We want our own locking pliers for the garages, welders and fitters who already buy hand tools from us: you set them to the job, squeeze, and they stay clamped by themselves while you weld, drill or grind. They also get used on pipes and rounded-off nuts, so they need curved, toothed jaws, and people expect to nip soft wire with them. Plan on 300,000 a year. I'd like the factory cost at or below 4 euros, because they'll sit on the shelf next to some cheap ones.

They live in a toolbox or a belt pouch, so keep them under 250 mm long with the jaws shut and under 550 g. They should lock on anything from thin sheet up to 35 mm, measured at the jaw tips, and hold with 3 kN halfway along the jaws. Nobody should have to squeeze harder than 300 N for that, and letting go shouldn't take more than 80 N from the fingers. Shut, the handles should measure no more than 60 mm across the grip. I'd like people to manage the whole thing with one hand once it's set.

Setting the size must need no other tool, and the setting has to stay put between jobs, since welders clamp the same joint fifty times in a row. Expect weld spatter, oil, damp vans and drops on concrete.

---

## What 3 kN from one hand means

The jaws must reach far enough to hold a pipe, so the middle of the bite lies about 42 mm in front of the main pivot. The clamping moment is 3,000 N × 42 mm = 126 N·m. On plain pliers a 300 N squeeze would need a handle 126 / 0.3 = 420 mm long, and the whole tool may be 250 mm. The gain has to rise as the handles close, and the tool must then hold with no hand on it. A toggle that passes its dead centre does both.

## Choices weighed

| Question | Chosen | Alternative | Why it loses |
|---|---|---|---|
| Force and holding | Toggle past centre | Plain lever with a catch | Needs the 420 mm handle |
| Setting the size | Screw behind the toggle | Main pivot moved between notches | The last 5 mm of toggle travel before dead centre pushes the jaw on by only 0.6 mm where the toggle meets it, so coarse notches give too much force or none |
| Frame | Pressed sheet | Forged handle | The room for jaw, link and screw would have to be milled out, which 4 euros won't bear |
| Screw's thread | Separate tapped bush | Handle sheet rolled up and tapped | 1.9 mm sheet rolled to 15 mm leaves an 11.2 mm bore, too wide for M10; rolled tight enough to tap, it leaves little over 1 mm of wall, with a seam |
| Letting go | Lever in the handle | Pulling the handles apart | Takes the other hand |

## Laying out the toggle

There are four points: the main pivot A1, the moving handle's pivot on the jaw A2, the link's pivot in that handle A3, and the link's round heel A4, which butts on the screw. A1 to A2 is 37.7 mm, A2 to A3 30.7 mm and A3 to A4 71.9 mm.

Shut, the thrust line from A4 to A2 passes 31.1 mm from A1, so the thrust is 126 / 0.0311 = 4.05 kN. With the jaws set wide that arm grows to 37.5 mm, so shut is the worst case. The main pivot carries the vector sum of thrust and bite, 5.9 kN. In double shear on a 6.88 mm shank that is 5,900 / 74 = 79 MPa.

Locked, A3 stands 1.0 mm past the line from A2 to A4. A spur on the link then rests on the release lever's nose, and the nose on the handle's floor. This stop lies between link and handle, so the 1.0 mm is the same at every screw setting.

## Setting by screw

Seventeen turns of M10 × 1.5 move the heel 25.5 mm and open the locked tips by 40 mm. The thread's 3 degree lead angle doesn't run back under load. With the tips shut, 7.4 mm of shank still shows behind the bush, 5.2 mm of it threaded, so the user can screw further in and preload thin work.

The thrust meets the screw at 22.6 degrees. About 3.7 kN goes down the screw and 1.6 kN sideways into the handle's back. A flat track pressed there carries the heel over its whole thickness; on the tube's round inside only the heel's edges would touch.

## Letting go under load

With friction of 0.15, the pivots and heel resist as if A3 stood another 1.2 mm past centre. The lever must therefore overcome 4,050 N × 2.2 mm = 8.9 N·m. The spur bears about 43 mm from A3 and 15 mm from the lever's pivot, and the tail is 67 mm long: 8,900 / 43 × 15 / 67 = 46 N. The spur is an arc that rolls toward the nose's tip, trading force for travel, so the peak is probably a little above 50 N. The full stroke drives A3 3.6 mm back over centre, and the strained frame throws the toggle open.

A spring between jaw and frame then opens the jaw and keeps the heel on the screw. Stretched 22.8 mm at about 1.15 N/mm, it pulls 26 N.

The link's toe stops the moving handle 35 degrees from locked. Against the frame the handle has then turned 23.5 degrees, and the middle of the grip, 118 mm behind A2, has gone from 52 mm across to 52 + 118 × sin 23.5° = 99 mm. A toe that let it go to 63 degrees would leave about 130 mm, wider than a hand spans. The price is jaw opening: on release the tips part by about 6 mm, or 5 mm at the widest setting.

## Jaws that bite and cut

Both jaws are 7 mm thick, with 11 mm pads for the teeth. The teeth have a 2.3 mm pitch and run straight across, so a broach cuts each row in one pass. The fixed row is hollowed 3.7 mm for round work. The cutter sits 22 to 28 mm from the pivot, where the same moment gives about 5 kN.

The fixed jaw's tang lies between the cheeks, against the handle's closed back. It is staked and brazed. At 7.04 mm, with a 0.04 mm braze gap on each side, it also sets the moving jaw's side play at 0.12 mm.

## Pieces and processes at 300,000 a year

| Piece | Material | Process | What it asks of the shape |
|---|---|---|---|
| Fixed handle | 16MnCr5, 1.9 mm | Blanked, pressed, closed round the bush, brazed, case hardened | Inside radii of 1.5 thicknesses or more |
| Both jaws | 42CrMo4 | Drop forged, broached, ground, hardened to about 50 HRC | Parting in the middle plane, 6 degrees of draft |
| Threaded bush | 23MnB4 | Cold formed, groove rolled, tapped after brazing | 2.5 mm wall over the thread, 1.5 mm in the groove |
| Moving handle | C45, 1.9 mm | Blanked, pressed, pierced, hardened | Open channel, round floor |
| Release lever | C45, 1.52 mm | As the moving handle | Shallow channel |
| Toggle link | C45, 4.76 mm | Blanked in a progressive die, drilled, hardened | Flat, with a half-sheared lug |
| Adjusting screw | 23MnB4 | Cold headed, thread and knurl rolled, hardened | Thread stops short of the knob |
| Spring | Spring steel, 0.9 mm | Coiled | Open hooks |
| Four rivets | 23MnB4 | Cold headed, spun over at assembly | Left soft |

Every piece is steel and nickel plated: plastic grips wouldn't survive spatter. Nothing comes from a catalogue; the M10 thread uses stock taps and gauges.

## Putting it together

1. Stake the fixed jaw into the handle, close the tube round the bush, and braze both. Tap, harden and plate this frame.
2. Rivet the moving jaw at A1, and hook the spring into its eye and onto the frame's tab.
3. Feed the link's heel back into the tube.
4. Rivet the lever into the moving handle, then that handle to jaw and link.
5. Run in the screw and oil the pivots.

## Check against the brief

The model below doesn't yet have the longer release lever that this table calls for: its tail is still 67 mm, with the shorter moving handle and screw shank.

| Target | Verdict |
|---|---|
| Under 250 mm shut | Met: 225 mm, and 243 mm with the longer release lever |
| Under 550 g | Met: 495 g, and about 515 g with the longer release lever |
| Thin sheet to 35 mm at the tips | Met: 0.2 mm to 40 mm at the tip ends, 37 mm at the first tooth |
| 3 kN at mid-jaw | To be tested; the tang's braze needs proof. Shear in the rivets is low, but they also bend, the one at A2 most: 2,025 N × 2.85 mm / 20 mm³ = 289 MPa. That must be set against the soft rivet's yield before release, and the rivet made thicker if it falls short |
| Squeeze of 300 N or less | To be tested; it depends on the frame's stiffness |
| Release at 80 N or less | Met by sum when oiled; missed when dry, at an estimated 90 N. Before the dies are cut, the lever's tail must grow from 67 to 85 mm, and the moving handle and the screw's shank by the same 18 mm, so that the knob leaves room for a finger. That gives 90 × 67 / 85 = 71 N, to be measured dry, for about a quarter more finger travel and 20 g. How deep the longer handle must be for the lever's full stroke is to be worked out |
| 60 mm across the grip | Met as drawn: 53 mm. The longer lever's tail sinks 18 × sin 15.4° = 5 mm further, so the deeper handle may bring this to 58 mm, to be confirmed with its depth |
| One-handed use | Release needs no second hand, but takes over 80 N dry until the lever grows, and whether a gloved finger gets into the 10 mm between its tail and the tube is to be tried; closing from fully open to be tested, with small hands above all. The handles stop at 99 mm across the middle of the grip, and 30 mm further forward, where the forefinger takes hold, at 49 + 88 × sin 23.5° = 84 mm. The tips part by only about 6 mm on release, and whether that clears pipes and lipped joints is to be tried |
| Holds by itself | Met: 1.0 mm past centre on a solid stop |
| Set without tools, setting stays | Setting without tools met: knurled knob. The thread locks itself under load; between jobs only the spring's light push steadies the screw, so that is to be tested |
| Pipes and rounded nuts | To be tested; both rows of teeth are curved for them |
| Nips soft wire | To be tested |
| Spatter, oil, damp, drops | To be tested |
| 300,000 a year | The processes suit it: forming throughout, little cutting. Cycle times for brazing, hardening and assembly are to be worked out |
| 4 euros | Not costed, which must be done before the dies are ordered; pressed handles, rolled threads and broached teeth serve it |

These weak spots remain:
- The cutter is only as hard as the teeth, about 50 HRC, because each jaw is hardened once. Hard wire will mark it.
- The rivets are soft so that they can be spun, and will wear first. How many lockings at 3 kN they last is still open, and needs an endurance test.
- The heel meets the screw's tip on a line, at 0.418 × √(3,740 × 206,000 / (4.76 × 7.45)) = 1,950 MPa. The hardness of both must be fixed to bear that, or the link made thicker.
- The link has 1 mm of side play in the moving handle, because the sheet can't be bent tighter.
- Nothing stops the screw from being wound right out.

design.py (build123d, millimetres) builds the pieces and their assembly, and ends with product, the parts list, where each made piece names the folder of its shop programs. Its other words: bodies: what moves as one, the first standing still; joins: how the copies of a body hold; joints: a tree, each at 0 in the pose drawn; after: joints that move first; holds_by: the pair that keeps a setting, or hand, or load; stops: copies that meet at the end of a range; loops: pins that close a linkage; springs: their two ends; order: each copy with the way it comes from, and how far; show: about six seconds of the product at work; stands: false if it is held, hung or bolted down; yearly: how many are made in a year; spec: the ratings, loads, sizes and flows of such a product; turn: leaves its place by turning.

FILE: design.py
"""Curved-jaw locking pliers, shut and locked. X runs along the screw, Y across the handles, Z through the pivots."""
from functools import cache
from itertools import pairwise
from math import radians, tan

from build123d import *


# Linkage
A1, A2, A3 = (0, -2.5), (-7.7, -39.4), (20.2, -26.7)  # jaw, handle and link pivots
A4 = (87, 0)  # middle of the link's heel; A3 locks 1 mm past the line from A2 to A4
LEVER_PIVOT = (78.5, -26.9)
MAIN_HOLE, LINK_HOLE, LEVER_HOLE, PLAY = 7, 6, 3, 0.12
TOGGLE_OPEN, TOGGLE_TRIPPED, LEVER_PRESS = 35, 12.2, 15.4  # degrees; the pressed lever drives A3 3.6 mm back over centre
SCREW_TURNS = 17  # opens the locked tips by 40 mm

# Thicknesses, and half widths of the channels
SHEET, LEVER_SHEET, LINK, JAW, PAD, WEB = 1.9, 1.52, 4.76, 7, 11, 2.6
TANG, BRAZE_GAP = JAW + 0.04, 0.04  # the fixed jaw holds the cheeks apart, with 0.12 of side play for the moving jaw
FORK, WAIST, GRIP, TUBE, SIDE_PLAY = 5.55, 4.8, 7, 8.2, 0.3  # no inside radius is under 1.5 thicknesses
CHEEK, SLOT, LEVER = TANG / 2 + BRAZE_GAP + SHEET, LINK / 2 + SIDE_PLAY, GRIP - SHEET - SIDE_PLAY

# Forged jaws; an outline is a list of corners (x, y, radius)
DRAFT, SHOULDER_DRAFT, EDGE = 6, 4, 0.8
FIXED_JAW = [(-27, 15.7, 1.5), (-44.4, 10, 55), (-60, -7.4, 1.5), (-54, -9, 2), (-37, -3.5, 2), (-31, -8.6, 2), (-21.5, -7.2, 2),
             (-19, -3.5, 2), (-12, -2.5, 2), (-8.5, 7.6, 8), (8, 7.6, 2), (8, 14.4, 2), (-10, 15.6, 60),
             (-24.6, 14.9, 2)]  # the tang reaches over the main pivot and is bedded in the handle's back
FIXED_PAD = [(-62, -14, 1.5), (-54, -12.6, 5), (-41, -6.5, 10), (-32.2, -7.2, 1.5), (-31, 1.2, 2.5), (-42.5, 1.9, 20),
             (-54.5, -4.7, 15), (-59.6, -6, 2), (-61.6, -9.5, 8)]
MOVING_JAW = [(-60, -15.2, 1.5), (-53, -23, 20), (-26.2, -31.3, 45), (-5.4, -51.4, 7), (6.8, -22.4, 4), (4.4, -16.5, 6),
              (11, 6.5, 8), (-8.5, 6.5, 8), (-11, -5.5, 4), (-18.5, -7.3, 2), (-22, -5, 2), (-31, -5.8, 2), (-37, -13, 2),
              (-54, -14, 2)]
MOVING_PAD = [(-62.2, -11.4, 1.5), (-60.8, -15.4, 8), (-57.4, -18.8, 2), (-52, -18.2, 14), (-42, -20.8, 20), (-30.3, -15.8, 2.5),
              (-30.8, -6.4, 1.5), (-38, -6.6, 10), (-49, -10.4, 10)]
FIXED_FLUTE, MOVING_FLUTE = [(-47, 2.6), (-40.5, 6.9), (-33.8, 10.2)], [(-40.5, -23.6), (-28, -28.3), (-16.7, -35.7)]
FIXED_PANEL, MOVING_PANEL = Location((-29.8, 5.9), 13), Location((-21.7, -20.6), 4)
FLUTE, PANEL, RECESS, RECESS_DRAFT = 2.4, (16.2, 5.6), 0.5, 25
EYE, EYE_HOLE = (1.8, -22.6), 3.2
EYE_WEB = [(-5.4, -20.8, 1.5), (3, -38.5, 1.5), (14, -30, 1.5), (14, -11, 1.5), (2, -13.5, 1.5)]

# Teeth and cutter, measured along and across the line on which the jaws meet
MOUTH = Location(A1, 9.5)
TIP_GAP, EDGE_GAP, TOOTH_PITCH, TOOTH_DEPTH = 0.2, 0.02, 2.3, 1.2  # under load the pivot's play lets tips and edges meet together
FIXED_CRESTS = ((-56.7, TIP_GAP / 2), (-49, 2.1), (-42, 3.6), (-39, 3.7), (-33.7, 2.3))
MOVING_CRESTS = ((-56.7, -TIP_GAP / 2), (-53, -0.2), (-49.5, -1), (-45, -0.2), (-40, 0.7), (-36, 1), (-31.4, 0))
FIXED_NOTCH, MOVING_HUMP = [(-31, 1.3), (-29, 1.7)], [(-30.6, -0.8), (-29.8, 0.8), (-28.8, 0.8)]  # keep wire in the cutter
CUTTER, BEVEL, RELIEF = (-27.8, -22.5), 35, 0.4  # the cutter ends just inside the cheeks; behind it the jaws stand clear
BLADE, ANVIL = 0.2, 1.2  # lands of the moving and the fixed edge
HOLLOW, HOLLOW_FLOOR, HOLLOW_SLOPE = (-32, -19.5, 7.4), 1.5, 12  # front, back and width of the hollow beside each edge

# Adjusting screw: ISO metric thread M10 x 1.5
THREAD, PITCH, SHANK, KNOB, KNOB_LENGTH = 10, 1.5, 57, 18.5, 11
THREAD_LENGTH = SHANK - 1.5 * PITCH
KNURL_TEETH, KNURL_DEPTH, KNURL_TWIST = 28, 0.3, 50

# The collar is a tapped bush, as sheet rolled to its size would leave too wide a bore for the thread.
# The handle's end is closed round it, rolled into its groove and brazed
COLLAR, NECK, TAPER, COLLAR_END, COLLAR_CHAMFER = 15, 132.5, 4.5, 144, 0.6
BUSH_FRONT, GROOVE, GROOVE_WIDTH = 123.5, 13, 3
BUSH_LENGTH, SOCKET = COLLAR_END - BUSH_FRONT, COLLAR / 2 + BRAZE_GAP + SHEET
MIDDLE = SOCKET  # height of the middle plane above the floor

# Pressed channels: rows (x, lowest y, highest y, half width, corner radius), trimmed to a side outline
BACK, SEAM = 9.8, 0.1
FIXED_ROWS = ((-28, -30, 16.3, CHEEK, 4.8), (-10, -30, 16.8, CHEEK, 4.8), (10, -30, 15, CHEEK, 4.8), (30, -26, 12.4, CHEEK, 4.8),
              (48, -21, 10.6, CHEEK, 4.8), (58, -19, 10.9, CHEEK, 4.8), (68, -15.5, 10.3, CHEEK, 4.8),
              (80, -10.9, 9.9, TUBE, 7.6), (86, -10.7, BACK, TUBE, 7.6), (114, -10.2, BACK, 9.2, 8.7),
              *((x, -SOCKET, SOCKET, SOCKET, SOCKET - 0.02) for x in (BUSH_FRONT, NECK + 2)))
FIXED_SIDE = [(-25, 19, 0), (-26.1, 13, 5), (-24.3, -2, 60), (-20, -15, 14), (-11, -20.7, 12), (40, -9.6, 120), (72, -9, 10),
              (80, -12, 0), (NECK, -12, 0), (NECK, 19, 0)]
LINK_SLOT = [(72, CHEEK - SHEET), (78, SLOT), (120, SLOT), (BUSH_FRONT + 1, SEAM / 2), (NECK + 1, SEAM / 2)]
TRACK = [(70, 11), (82, 9.4), (117, 9.4), (BUSH_FRONT, 10), (BUSH_FRONT, 11)]  # a flat in the back, as wide as the link's heel
DIMPLE, DIMPLE_BALL, DIMPLE_DEPTH = (-21.5, -0.2), 3.5, 0.8
TAB_ROOT, TAB_LENGTH, TAB_WIDTH, TAB_ANGLE = (54.7, 10.8), 8.5, 2.6, 50
MOVING_ROWS = ((-17, -54, -5, FORK, 4.8), (-7, -52.5, -5, FORK, 4.8), (3, -45.3, -5, FORK, 4.8), (8, -43.6, -5, FORK, 4.8),
               (10.5, -42.9, -5, WAIST, 4.75), (30, -37.6, -5, WAIST, 4.75), (50, -35.2, -5, 6.4, 6.3), (64, -36, -5, GRIP, 6.9),
               (90, -40.2, -5, GRIP, 6.9), (120, -43, -5, 8, 7.9), (148, -43.5, -5, 8, 7.9))
MOVING_SIDE = [(-16.7, -34.6, 7), (-12.6, -48.5, 7), (0.8, -42.8, 1), (4.8, -46.5, 0), (147, -46.5, 0), (147, -41.6, 0), (140, -37.6, 14),
               (106, -36.5, 50), (80, -22.3, 22), (62, -21.6, 100), (25, -17.8, 22)]
NOSE, NOSE_TOP = 46, -31.4  # the lever's nose
LEVER_ROWS = ((44, -33.1, -5, 3.9, 3.8), (52, -33.2, -5, 3.9, 3.8), (63, -33.9, -5, 3.9, 3.8), (73, -33.9, -5, LEVER, 4.7),
              (90, -32.8, -5, LEVER, 4.7), (108, -30.1, -5, LEVER, 4.7), (130, -25.7, -5, 6.5, 6.3), (148, -23, -5, 6.5, 6.3))
LEVER_SIDE = [(NOSE, NOSE_TOP, 0.8), (NOSE, -36, 0), (147, -36, 0), (147, -21.6, 0), (142, -19.6, 10), (128, -19.6, 40),
              (104, -26.2, 70), (73, -22.2, 6), (66.5, NOSE_TOP, 2)]
TAIL, TAIL_ROUND = 146, 12

# Toggle link: a toe that limits the opening, a spur that stops on the lever's nose, and a round heel.
# The spur is an arc that rolls along the nose: it is lifted near the lever's pivot for force, then at the tip for travel
SPUR, HEEL = NOSE_TOP + 0.05, 7.45
LUG_AT, LUG, LUG_HEIGHT = (86.5, -1), 6, 1.4
LINK_SIDE = [(8.1, -24.6, 3), (11.2, -34.8, 3), (22, -33.6, 8), (41, -26.6, 8), (56, SPUR, 42), (66, SPUR, 1.5), (63.3, -16.8, 10),
             (77, -11, 20), (89.5, -9.3, 3), (92, -2, 0), (83, 5, 0), (55, -7.5, 60), (20, -20.1, 12)]  # toe and spur

# Rivets: hole, grip, head diameter, head height
RIM = 0.3
RIVETS = {"main": (MAIN_HOLE, 2 * CHEEK, 10.5, 2.2), "handle": (LINK_HOLE, 2 * FORK, 8, 1.7),
          "link": (LINK_HOLE, 2 * WAIST, 8, 1.7), "lever": (LEVER_HOLE, 2 * GRIP, 5, 1.1)}

WIRE, COIL, COILS, FREE_LENGTH = 0.9, 6.5, 32, 41
SPRING_LENGTH, SPRING_WAY = 63.8, Vector(1, 0).rotate(Axis.Z, 27.3)
SPRING_FROM = Vector(EYE) + SPRING_WAY * 0.7
SPRING_TO = SPRING_FROM + SPRING_WAY * SPRING_LENGTH

UP = (Align.CENTER, Align.CENTER, Align.MIN)


def outline(corners):
    """A face with rounded corners."""
    with BuildSketch() as sketch:
        with BuildLine():
            FilletPolyline([c[:2] for c in corners], radius=[c[2] for c in corners], close=True)
        make_face()
    return sketch.face()


def blend(rows, step):
    """Rows at even steps, on curves that pass through the given rows and never overshoot them."""
    rates = [[(v - u) / (b[0] - a[0]) for u, v in zip(a, b)] for a, b in pairwise(rows)]
    slopes = [rates[0], *([2 * p * q / (p + q) if p * q > 0 else 0 for p, q in zip(a, b)] for a, b in pairwise(rates)), rates[-1]]
    length = rows[-1][0] - rows[0][0]
    count = round(length / step)
    for i in range(count + 1):
        x = rows[0][0] + length * i / count
        k = sum(row[0] < x for row in rows[1:-1])
        h = rows[k + 1][0] - rows[k][0]
        t = (x - rows[k][0]) / h
        yield [a + (b - a) * t * t * (3 - 2 * t) + h * t * (1 - t) * (p * (1 - t) - q * t)
               for a, b, p, q in zip(rows[k], rows[k + 1], slopes[k], slopes[k + 1])]


@cache
def trough(rows, wall=0):
    """The outside of a pressed channel or, with a wall, the room in it."""
    with BuildPart() as body:
        for x, low, high, half, radius in blend(rows, 2.5):
            with BuildSketch(Plane.YZ.offset(x)), Locations(((low + high) / 2, 0)):
                RectangleRounded(high - low - 2 * wall, 2 * (half - wall), radius - wall)
        loft()
    return body.part


def tracked(rows, wall=0):
    """The fixed handle's trough, with the flat track in its back."""
    with BuildPart() as body:
        add(trough(rows, wall))
        with BuildSketch(), Locations((0, -wall)):
            Polygon(*TRACK, align=None)
        extrude(amount=TUBE, both=True, mode=Mode.SUBTRACT)
    return body.part


def channel(rows, side, wall, holes, tail=None, form=trough):
    """A pressed channel, trimmed and pierced, with a round tail if it has one."""
    with BuildPart() as part:
        extrude(outline(side), 2 * TUBE, both=True)
        if tail:
            with BuildSketch(Plane.XZ), Locations((tail - TAIL_ROUND, 0)):
                Ellipse(TAIL_ROUND, TUBE + 0.5)
                Rectangle(2 * tail, 3 * TUBE, align=(Align.MAX, Align.CENTER))
            extrude(amount=tail, mode=Mode.INTERSECT)
        add(form(rows), mode=Mode.INTERSECT)
        add(form(rows, wall), mode=Mode.SUBTRACT)
        for centre, diameter in holes:
            with Locations(centre):
                Hole(diameter / 2)
    return part.part


def lance():
    """The lancing punch at the end of its stroke, and the spring's tab that it has cut from the back and bent in."""
    tip = Vector(TAB_LENGTH, 0).rotate(Axis.Z, -TAB_ANGLE)
    with BuildPart() as punch:
        with BuildSketch(), Locations(TAB_ROOT):
            Polygon((0, 0), tip, (TAB_LENGTH, tip.Y), (TAB_LENGTH, SHEET), (0, SHEET), align=None)
        extrude(amount=TAB_WIDTH / 2, both=True)
    with BuildPart() as tab, Locations(Location(TAB_ROOT, -TAB_ANGLE)):
        Box(TAB_LENGTH, SHEET, TAB_WIDTH, align=(Align.MIN, Align.MAX, Align.CENTER))
    return punch.part, tab.part


def fixed_channel(rows, side):
    """The fixed handle's channel, pierced and lanced."""
    punch, tab = lance()
    with BuildPart() as part:
        add(channel(rows, side, SHEET, [(A1, MAIN_HOLE)], form=tracked))
        add(punch, mode=Mode.SUBTRACT)
        add(tab)
    return part.part


def dimple(face):
    """The staking punch's ball, sunk into the face at that height."""
    return Pos(*DIMPLE, face + DIMPLE_BALL - DIMPLE_DEPTH) * Solid.make_sphere(DIMPLE_BALL)


def slab(corners, height, lean=DRAFT):
    """An outline raised from the parting, with draft and a rounded edge."""
    with BuildPart() as part:
        extrude(outline(corners), height, dir=(0, 0, 1))
        draft(part.faces().filter_by(Plane.XY, reverse=True), Plane.XY, lean)
        fillet(part.faces().sort_by(Axis.Z)[-1].edges(), EDGE)
    return part.part


def pocket(corners, floor, lean=DRAFT):
    """The room above a forged floor."""
    return slab(corners, PAD / 2 - floor, lean).mirror(Plane.XY.offset(PAD / 4))


@cache
def bed():
    """The fixed handle's back and all beyond it, a braze gap closer: it gives the tang its round crown and its shoulder."""
    with BuildPart() as part:
        extrude(outline(FIXED_SIDE), PAD, dir=Vector(0, 0, 1).rotate(Axis.Y, -SHOULDER_DRAFT), both=True)
        add(trough(FIXED_ROWS, SHEET), mode=Mode.SUBTRACT)
    return Pos(-BRAZE_GAP, -BRAZE_GAP) * part.part


def forging(body, thickness, pad, flute, panel, side, sunk, stock):
    """A jaw as it leaves the dies; side is 1 above the mouth and -1 below it."""
    front, back, width = HOLLOW
    hollow = pocket([(s, h * side, 3) for s, h in ((front, -width), (back, -width), (back, width), (front, width))], HOLLOW_FLOOR, RECESS_DRAFT)
    with BuildPart() as part:
        add([body, slab(pad, PAD / 2), *stock])
        with BuildSketch(Plane.XY.offset(thickness / 2 + RECESS)):
            SlotArc(Edge.make_three_point_arc(*flute), FLUTE)
            with Locations(panel):
                SlotOverall(*PANEL)
        extrude(amount=-2 * RECESS, taper=RECESS_DRAFT, mode=Mode.SUBTRACT)
        add(MOUTH * hollow.rotate(Axis((0, 0, HOLLOW_FLOOR), (1, 0, 0)), side * HOLLOW_SLOPE), mode=Mode.SUBTRACT)
        add(sunk, mode=Mode.SUBTRACT)
        mirror(about=Plane.XY)
    return part.part


def fixed_forging(*stock):
    return forging(slab(FIXED_JAW, TANG / 2) - bed(), TANG, FIXED_PAD, FIXED_FLUTE, FIXED_PANEL, 1, dimple(TANG / 2), stock)


def moving_forging(*stock):
    return forging(slab(MOVING_JAW, JAW / 2), JAW, MOVING_PAD, MOVING_FLUTE, MOVING_PANEL, -1, pocket(EYE_WEB, WEB / 2), stock)


def placed(points):
    """Points given along and across the mouth, as x and y."""
    return [tuple((MOUTH * Pos(point)).position)[:2] for point in points]


def mouth(crests, root, side):
    """What the broach takes from a jaw: over the flat tip, the teeth and the cutting edge."""
    teeth = [(s, h + side * TOOTH_DEPTH * (i % 2)) for i, (s, h) in enumerate(blend(crests, TOOTH_PITCH / 2))]
    cutter = [(s, side * EDGE_GAP / 2) for s in CUTTER]
    front, back, clear = crests[0][0] - PAD, CUTTER[1] + PAD / 2, -side * PAD
    relief = [(s, side * RELIEF) for s in (CUTTER[1] + RELIEF, back)]
    return placed([(front, crests[0][1]), *teeth, *root, *cutter, *relief, (back, clear), (front, clear)][::-side])


def jaw(forged, crests, root, side, land, holes=()):
    with BuildPart() as part:
        add(forged)
        with BuildSketch():
            Polygon(*mouth(crests, root, side), align=None)
        extrude(amount=PAD, both=True, mode=Mode.SUBTRACT)
        with BuildSketch(Plane(MOUTH * Plane.YZ.offset(CUTTER[0]).location)):  # ground bevels
            for up in (1, -1):
                foot, top = [(side * (EDGE_GAP / 2 + h), up * (land / 2 + h * tan(radians(BEVEL)))) for h in (0, JAW)]
                Polygon(foot, top, (foot[0], top[1]), align=None)
        extrude(amount=CUTTER[1] - CUTTER[0], dir=MOUTH.x_axis.direction, mode=Mode.SUBTRACT)
        for centre, diameter in holes:
            with Locations(centre):
                Hole(diameter / 2)
    return part.part


def make_fixed_jaw():
    return jaw(fixed_forging(), FIXED_CRESTS, FIXED_NOTCH, 1, ANVIL)


def make_moving_jaw():
    return jaw(moving_forging(), MOVING_CRESTS, MOVING_HUMP, -1, BLADE, [(A1, MAIN_HOLE), (A2, LINK_HOLE), (EYE, EYE_HOLE)])


def make_fixed_handle():
    lip, groove = NECK - GROOVE_WIDTH + BRAZE_GAP, GROOVE / 2 + BRAZE_GAP
    with BuildPart() as part:
        add(fixed_channel(FIXED_ROWS, FIXED_SIDE))
        with BuildSketch():  # the rim is rolled down into the bush's groove
            Polygon((lip, groove), (NECK, groove), (NECK, SOCKET - 1), (lip, SOCKET - 1), align=None)
        revolve(axis=Axis.X)
        with BuildSketch():  # and rounds off to the collar
            with BuildLine():
                rim = Polyline((NECK - TAPER, SOCKET + 0.1), (NECK + 1, SOCKET + 0.1), (NECK + 1, COLLAR / 2), (NECK, COLLAR / 2))
                RadiusArc(rim @ 0, rim @ 1, SOCKET)
            make_face()
        revolve(axis=Axis.X, mode=Mode.SUBTRACT)
        with BuildSketch(Plane.XZ):  # slot for the link, closing to a brazed seam along the bush
            Polygon(*[(x, -half) for x, half in LINK_SLOT], *LINK_SLOT[::-1], align=None)
        extrude(amount=2 * TUBE, mode=Mode.SUBTRACT)
        bump = dimple(CHEEK - SHEET) & Pos(DIMPLE) * Solid.make_cylinder(DIMPLE_BALL, CHEEK - SHEET / 2)
        add([bump, bump.mirror(Plane.XY)])  # dimples staked into the fixed jaw
        add([dimple(CHEEK), dimple(CHEEK).mirror(Plane.XY)], mode=Mode.SUBTRACT)
    return part.part


def make_moving_handle():
    return channel(MOVING_ROWS, MOVING_SIDE, SHEET, [(A2, LINK_HOLE), (A3, LINK_HOLE), (LEVER_PIVOT, LEVER_HOLE)], TAIL)


def make_release_lever():
    return channel(LEVER_ROWS, LEVER_SIDE, LEVER_SHEET, [(LEVER_PIVOT, LEVER_HOLE)], TAIL)


def make_toggle_link():
    with BuildPart() as part:
        with BuildSketch():
            add(outline(LINK_SIDE))
            with Locations(A4):
                Circle(HEEL)
        extrude(amount=LINK / 2, both=True)
        with Locations(A3):
            Hole(LINK_HOLE / 2)
        with Locations((*LUG_AT, LINK / 2)):  # a half-sheared lug keeps the heel behind the slot
            Cylinder(LUG / 2, 2 * LUG_HEIGHT)
        with Locations((*LUG_AT, -LINK / 2)):
            Cylinder(LUG / 2, 2 * LUG_HEIGHT, mode=Mode.SUBTRACT)
    return part.part


def make_threaded_bush():
    with BuildPart() as part:
        Cylinder(COLLAR / 2, BUSH_LENGTH, align=UP)
        chamfer(part.edges().filter_by(GeomType.CIRCLE), COLLAR_CHAMFER)
        with BuildSketch(Plane.XY.offset(NECK - BUSH_FRONT)):
            Circle(COLLAR)
            Circle(GROOVE / 2, mode=Mode.SUBTRACT)
        extrude(amount=-GROOVE_WIDTH, mode=Mode.SUBTRACT)
        Hole(THREAD / 2)
    return part.part


def screw_section(shank):
    """Half the section of the screw, from its tip to its knob."""
    top = SHANK + KNOB_LENGTH
    return [(0, 0, 0), (THREAD / 2 - 1, 0, 0), (shank / 2, (shank - THREAD) / 2 + 1, 0), (shank / 2, SHANK, 0.3),
            (KNOB / 2, SHANK, 0.8), (KNOB / 2, top, 1.2), (0, top, 0)]


def make_adjusting_screw():
    radii = (KNOB / 2 + KNURL_DEPTH, KNOB / 2 - KNURL_DEPTH) * KNURL_TEETH
    with BuildSketch(Plane.XY.offset(SHANK - 1)) as grooves:
        Circle(KNOB)
        Polygon(*[Vector(r, 0).rotate(Axis.Z, 1 + 360 * i / len(radii)) for i, r in enumerate(radii)], align=None, mode=Mode.SUBTRACT)
    with BuildPart() as part:
        with BuildSketch(Plane.XZ):
            add(outline(screw_section(THREAD)))
        revolve()
        for twist in (KNURL_TWIST, -KNURL_TWIST):  # diamond knurl
            add(Solid.extrude_linear_with_rotation(grooves.sketch.face(), (0, 0, SHANK - 1), (0, 0, KNOB_LENGTH + 2), twist), mode=Mode.SUBTRACT)
    return part.part


def rivet(hole, grip, head, height):
    """A rivet as set, with a domed head at each end."""
    shank = (hole - PLAY) / 2
    with BuildPart() as part:
        with BuildSketch(Plane.XZ):
            with BuildLine():
                edge = Polyline((0, grip / 2 + height), (0, 0), (shank, 0), (shank, grip / 2), (head / 2, grip / 2), (head / 2, grip / 2 + RIM))
                TangentArc(edge @ 0, edge @ 1, tangent=(1, 0))
            make_face()
        revolve()
        mirror(about=Plane.XY)
    return part.part


def make_main_rivet():
    return rivet(*RIVETS["main"])


def make_handle_rivet():
    return rivet(*RIVETS["handle"])


def make_link_rivet():
    return rivet(*RIVETS["link"])


def make_lever_rivet():
    return rivet(*RIVETS["lever"])

def make_spring():
    """The coils as a plain tube, with an open hook at each end."""
    loop = (COIL - WIRE) / 2
    with BuildPart() as part:
        with Locations((0, 0, SPRING_LENGTH / 2)):
            Cylinder(COIL / 2, SPRING_LENGTH - 4 * loop + WIRE)
            Hole(COIL / 2 - WIRE)
        with BuildSketch(Plane.XZ):
            with Locations((0, loop), (0, SPRING_LENGTH - loop)):
                RectangleRounded(COIL, COIL, loop)
                Circle(COIL / 2 - WIRE, mode=Mode.SUBTRACT)
            with Locations((0, SPRING_LENGTH / 2)):
                Rectangle(COIL, SPRING_LENGTH - 2 * loop, align=(Align.MIN, Align.CENTER), mode=Mode.SUBTRACT)
        extrude(amount=WIRE / 2, both=True)
        Cylinder(COIL, SPRING_LENGTH, align=UP, mode=Mode.INTERSECT)
    return part.part


def at(point):
    """A point of the middle plane."""
    return [*tuple(point)[:2], MIDDLE]

if __name__ == "__main__":
    flat = Pos(Z=MIDDLE)
    assembly = Compound(children=[
        flat * make_fixed_handle(),  # Fixed handle-1
        flat * make_fixed_jaw(),  # Fixed jaw-1
        Location(at((BUSH_FRONT, 0)), (0, 90, 0)) * make_threaded_bush(),  # Threaded bush-1
        flat * make_moving_jaw(),  # Moving jaw-1
        flat * make_moving_handle(),  # Moving handle-1
        flat * make_toggle_link(),  # Toggle link-1
        flat * make_release_lever(),  # Release lever-1
        Location(at((A4[0] + HEEL, 0)), (0, 90, 0)) * make_adjusting_screw(),  # Adjusting screw-1
        Plane(at(SPRING_FROM), x_dir=(0, 0, -1), z_dir=SPRING_WAY).location * make_spring(),  # Spring-1
        Location(at(A1)) * make_main_rivet(),  # Main rivet-1
        Location(at(A2)) * make_handle_rivet(),  # Handle rivet-1
        Location(at(A3)) * make_link_rivet(),  # Link rivet-1
        Location(at(LEVER_PIVOT)) * make_lever_rivet(),  # Lever rivet-1
    ])


def piece(name, material, **more):
    return {name: {"folder": name.lower().replace(" ", "_"), "material": material, "finish": "nickel", **more}}


def thread(male, length):
    return [{"male": male, "d": THREAD, "pitch": PITCH, "from": [0, 0, 0], "to": [0, 0, length]}]


def pose(seconds, toggle=0, release=0, turns=0):
    return {"move": {"toggle": toggle, "release": release, "adjust": 360 * turns}, "seconds": seconds}


ALLOY = "alloy steel 42CrMo4"
CASE, CARBON, BORON = "case-hardening steel 16MnCr5", "steel C45", "bolt steel 23MnB4"
CLAMPING, SQUEEZE, FINGER = 3000, 300, 80  # newtons at mid-jaw, on the handles and on the lever
X, Y, Z, MINUS_Y, MINUS_Z = [1, 0, 0], [0, 1, 0], [0, 0, 1], [0, -1, 0], [0, 0, -1]
product = {
    "name": "Curved-jaw locking pliers",
    "yearly": 300000,
    "pieces": {
        **piece("Fixed handle", CASE, set=True),  # closed round the bush and staked to the jaw
        **piece("Fixed jaw", ALLOY),
        **piece("Moving jaw", ALLOY),
        **piece("Threaded bush", BORON, threads=thread(False, BUSH_LENGTH)),
        **piece("Moving handle", CARBON),
        **piece("Toggle link", CARBON),
        **piece("Release lever", CARBON),
        **piece("Adjusting screw", BORON, threads=thread(True, THREAD_LENGTH)),
        **piece("Spring", "spring steel"),
        **piece("Main rivet", BORON, set=True),
        **piece("Handle rivet", BORON, set=True),
        **piece("Link rivet", BORON, set=True),
        **piece("Lever rivet", BORON, set=True),
    },
    "bodies": {
        "frame": ["Fixed handle-1", "Fixed jaw-1", "Threaded bush-1", "Main rivet-1"],
        "jaw": ["Moving jaw-1"],
        "handle": ["Moving handle-1", "Handle rivet-1", "Link rivet-1", "Lever rivet-1"],
        "link": ["Toggle link-1"],
        "lever": ["Release lever-1"],
        "screw": ["Adjusting screw-1"],
    },
    "joins": [
        ["Fixed handle-1", "Fixed jaw-1", "stake"],
        ["Fixed jaw-1", "Fixed handle-1", "braze"],
        ["Fixed handle-1", "Threaded bush-1", "stake"],
        ["Threaded bush-1", "Fixed handle-1", "braze"],
        ["Main rivet-1", "Fixed handle-1", "stake"],
        *[[f"{name} rivet-1", "Moving handle-1", "stake"] for name in ("Handle", "Link", "Lever")],
    ],
    "joints": [
        # The range is the jaws' capacity; the screw also goes further in, to spring the frame on thin work, and comes right out
        {"name": "adjust", "type": "screw", "on": "frame", "moves": "screw", "at": at(A4), "axis": X, "pitch": PITCH,
         "range": [0, 360 * SCREW_TURNS], "after": {"toggle": 0}, "holds_by": ["Adjusting screw-1", "Threaded bush-1"]},
        {"name": "heel", "type": "turn-slide", "on": "frame", "moves": "link", "at": at(A4), "axis": X, "about": Z,
         "range": {"slide": [0, PITCH * SCREW_TURNS]}},
        {"name": "toggle", "type": "hinge", "on": "link", "moves": "handle", "at": at(A3), "axis": MINUS_Z,
         "range": [0, TOGGLE_OPEN], "after": {"adjust": 0}},
        {"name": "jaw", "type": "hinge", "on": "frame", "moves": "jaw", "at": at(A1), "axis": Z},
        {"name": "release", "type": "hinge", "on": "handle", "moves": "lever", "at": at(LEVER_PIVOT), "axis": MINUS_Z,
         "range": [0, LEVER_PRESS], "after": {"toggle": TOGGLE_TRIPPED, "adjust": 0}, "holds_by": "hand"},
    ],
    "loops": [
        {"between": ["jaw", "handle"], "at": at(A2), "axis": Z},
        # No ball and socket: the round heel only butts on the screw's flat tip, where spring and load keep it
        {"between": ["screw", "link"], "type": "ball", "at": at(A4), "axis": Z},
    ],
    "stops": [
        {"joint": "toggle", "at": 0, "between": ["Toggle link-1", "Release lever-1"]},
        {"joint": "toggle", "at": TOGGLE_OPEN, "between": ["Toggle link-1", "Moving handle-1"]},
        {"joint": "release", "at": 0, "between": ["Release lever-1", "Moving handle-1"]},
        {"joint": "release", "at": LEVER_PRESS, "between": ["Release lever-1", "Moving handle-1"]},
    ],
    "springs": [{"copy": "Spring-1", "from": ["jaw", at(SPRING_FROM)], "to": ["frame", at(SPRING_TO)]}],
    "order": [
        {"group": "brazed frame", "steps": [
            {"put": ["Fixed handle-1"]},
            {"put": ["Fixed jaw-1"], "from": [-0.3, -1, 0], "travel": 45},
            {"put": ["Threaded bush-1"], "from": X, "travel": 25}]},
        {"put": ["@brazed frame"]},
        {"put": ["Moving jaw-1"], "from": MINUS_Y, "travel": 40},
        {"put": ["Main rivet-1"], "from": Z, "travel": 25},
        {"put": ["Spring-1"], "from": MINUS_Y, "travel": 30},  # hooked into the jaw's eye, then stretched onto the tab
        {"put": ["Toggle link-1"], "turn": {"at": at(A4), "axis": Z, "angle": 25},
         "path": [[0, 0, -0.27], [-18, 0, 0], [-4, -6, 0], [0, -30, 0]]},
        {"group": "grip", "steps": [
            {"put": ["Moving handle-1"]},
            {"put": ["Release lever-1"], "from": Y, "travel": 20},
            {"put": ["Lever rivet-1"], "from": Z, "travel": 25}]},
        {"put": ["@grip"], "from": MINUS_Y, "travel": 30},
        {"put": ["Handle rivet-1", "Link rivet-1"], "from": Z, "travel": 25},
        {"put": ["Adjusting screw-1"], "from": X, "travel": 55},
    ],
    "show": [
        pose(0.7, TOGGLE_TRIPPED, LEVER_PRESS),
        pose(0.8, TOGGLE_OPEN, LEVER_PRESS),
        pose(1.8, TOGGLE_OPEN, LEVER_PRESS, turns=9),
        pose(1.2, turns=9),
        pose(1.8),
    ],
    "stands": False,
    "spec": {
        "size": [225, 63, 19],
        "grams": 495,
        "work": [{"drive": "toggle", "by": "hand", "out": "jaw", "travel": 5.5},
                 {"drive": "adjust", "by": "finger", "out": "jaw", "travel": 35}],
        "loads": [{"on": "Fixed jaw-1", "newtons": CLAMPING, "way": Y, "at": at(placed([FIXED_CRESTS[2]])[0])},
                  {"on": "Moving jaw-1", "newtons": CLAMPING, "way": MINUS_Y, "at": at(placed([MOVING_CRESTS[4]])[0])},
                  {"joint": "toggle", "newtons": SQUEEZE}, {"joint": "release", "newtons": FINGER}],
    },
}
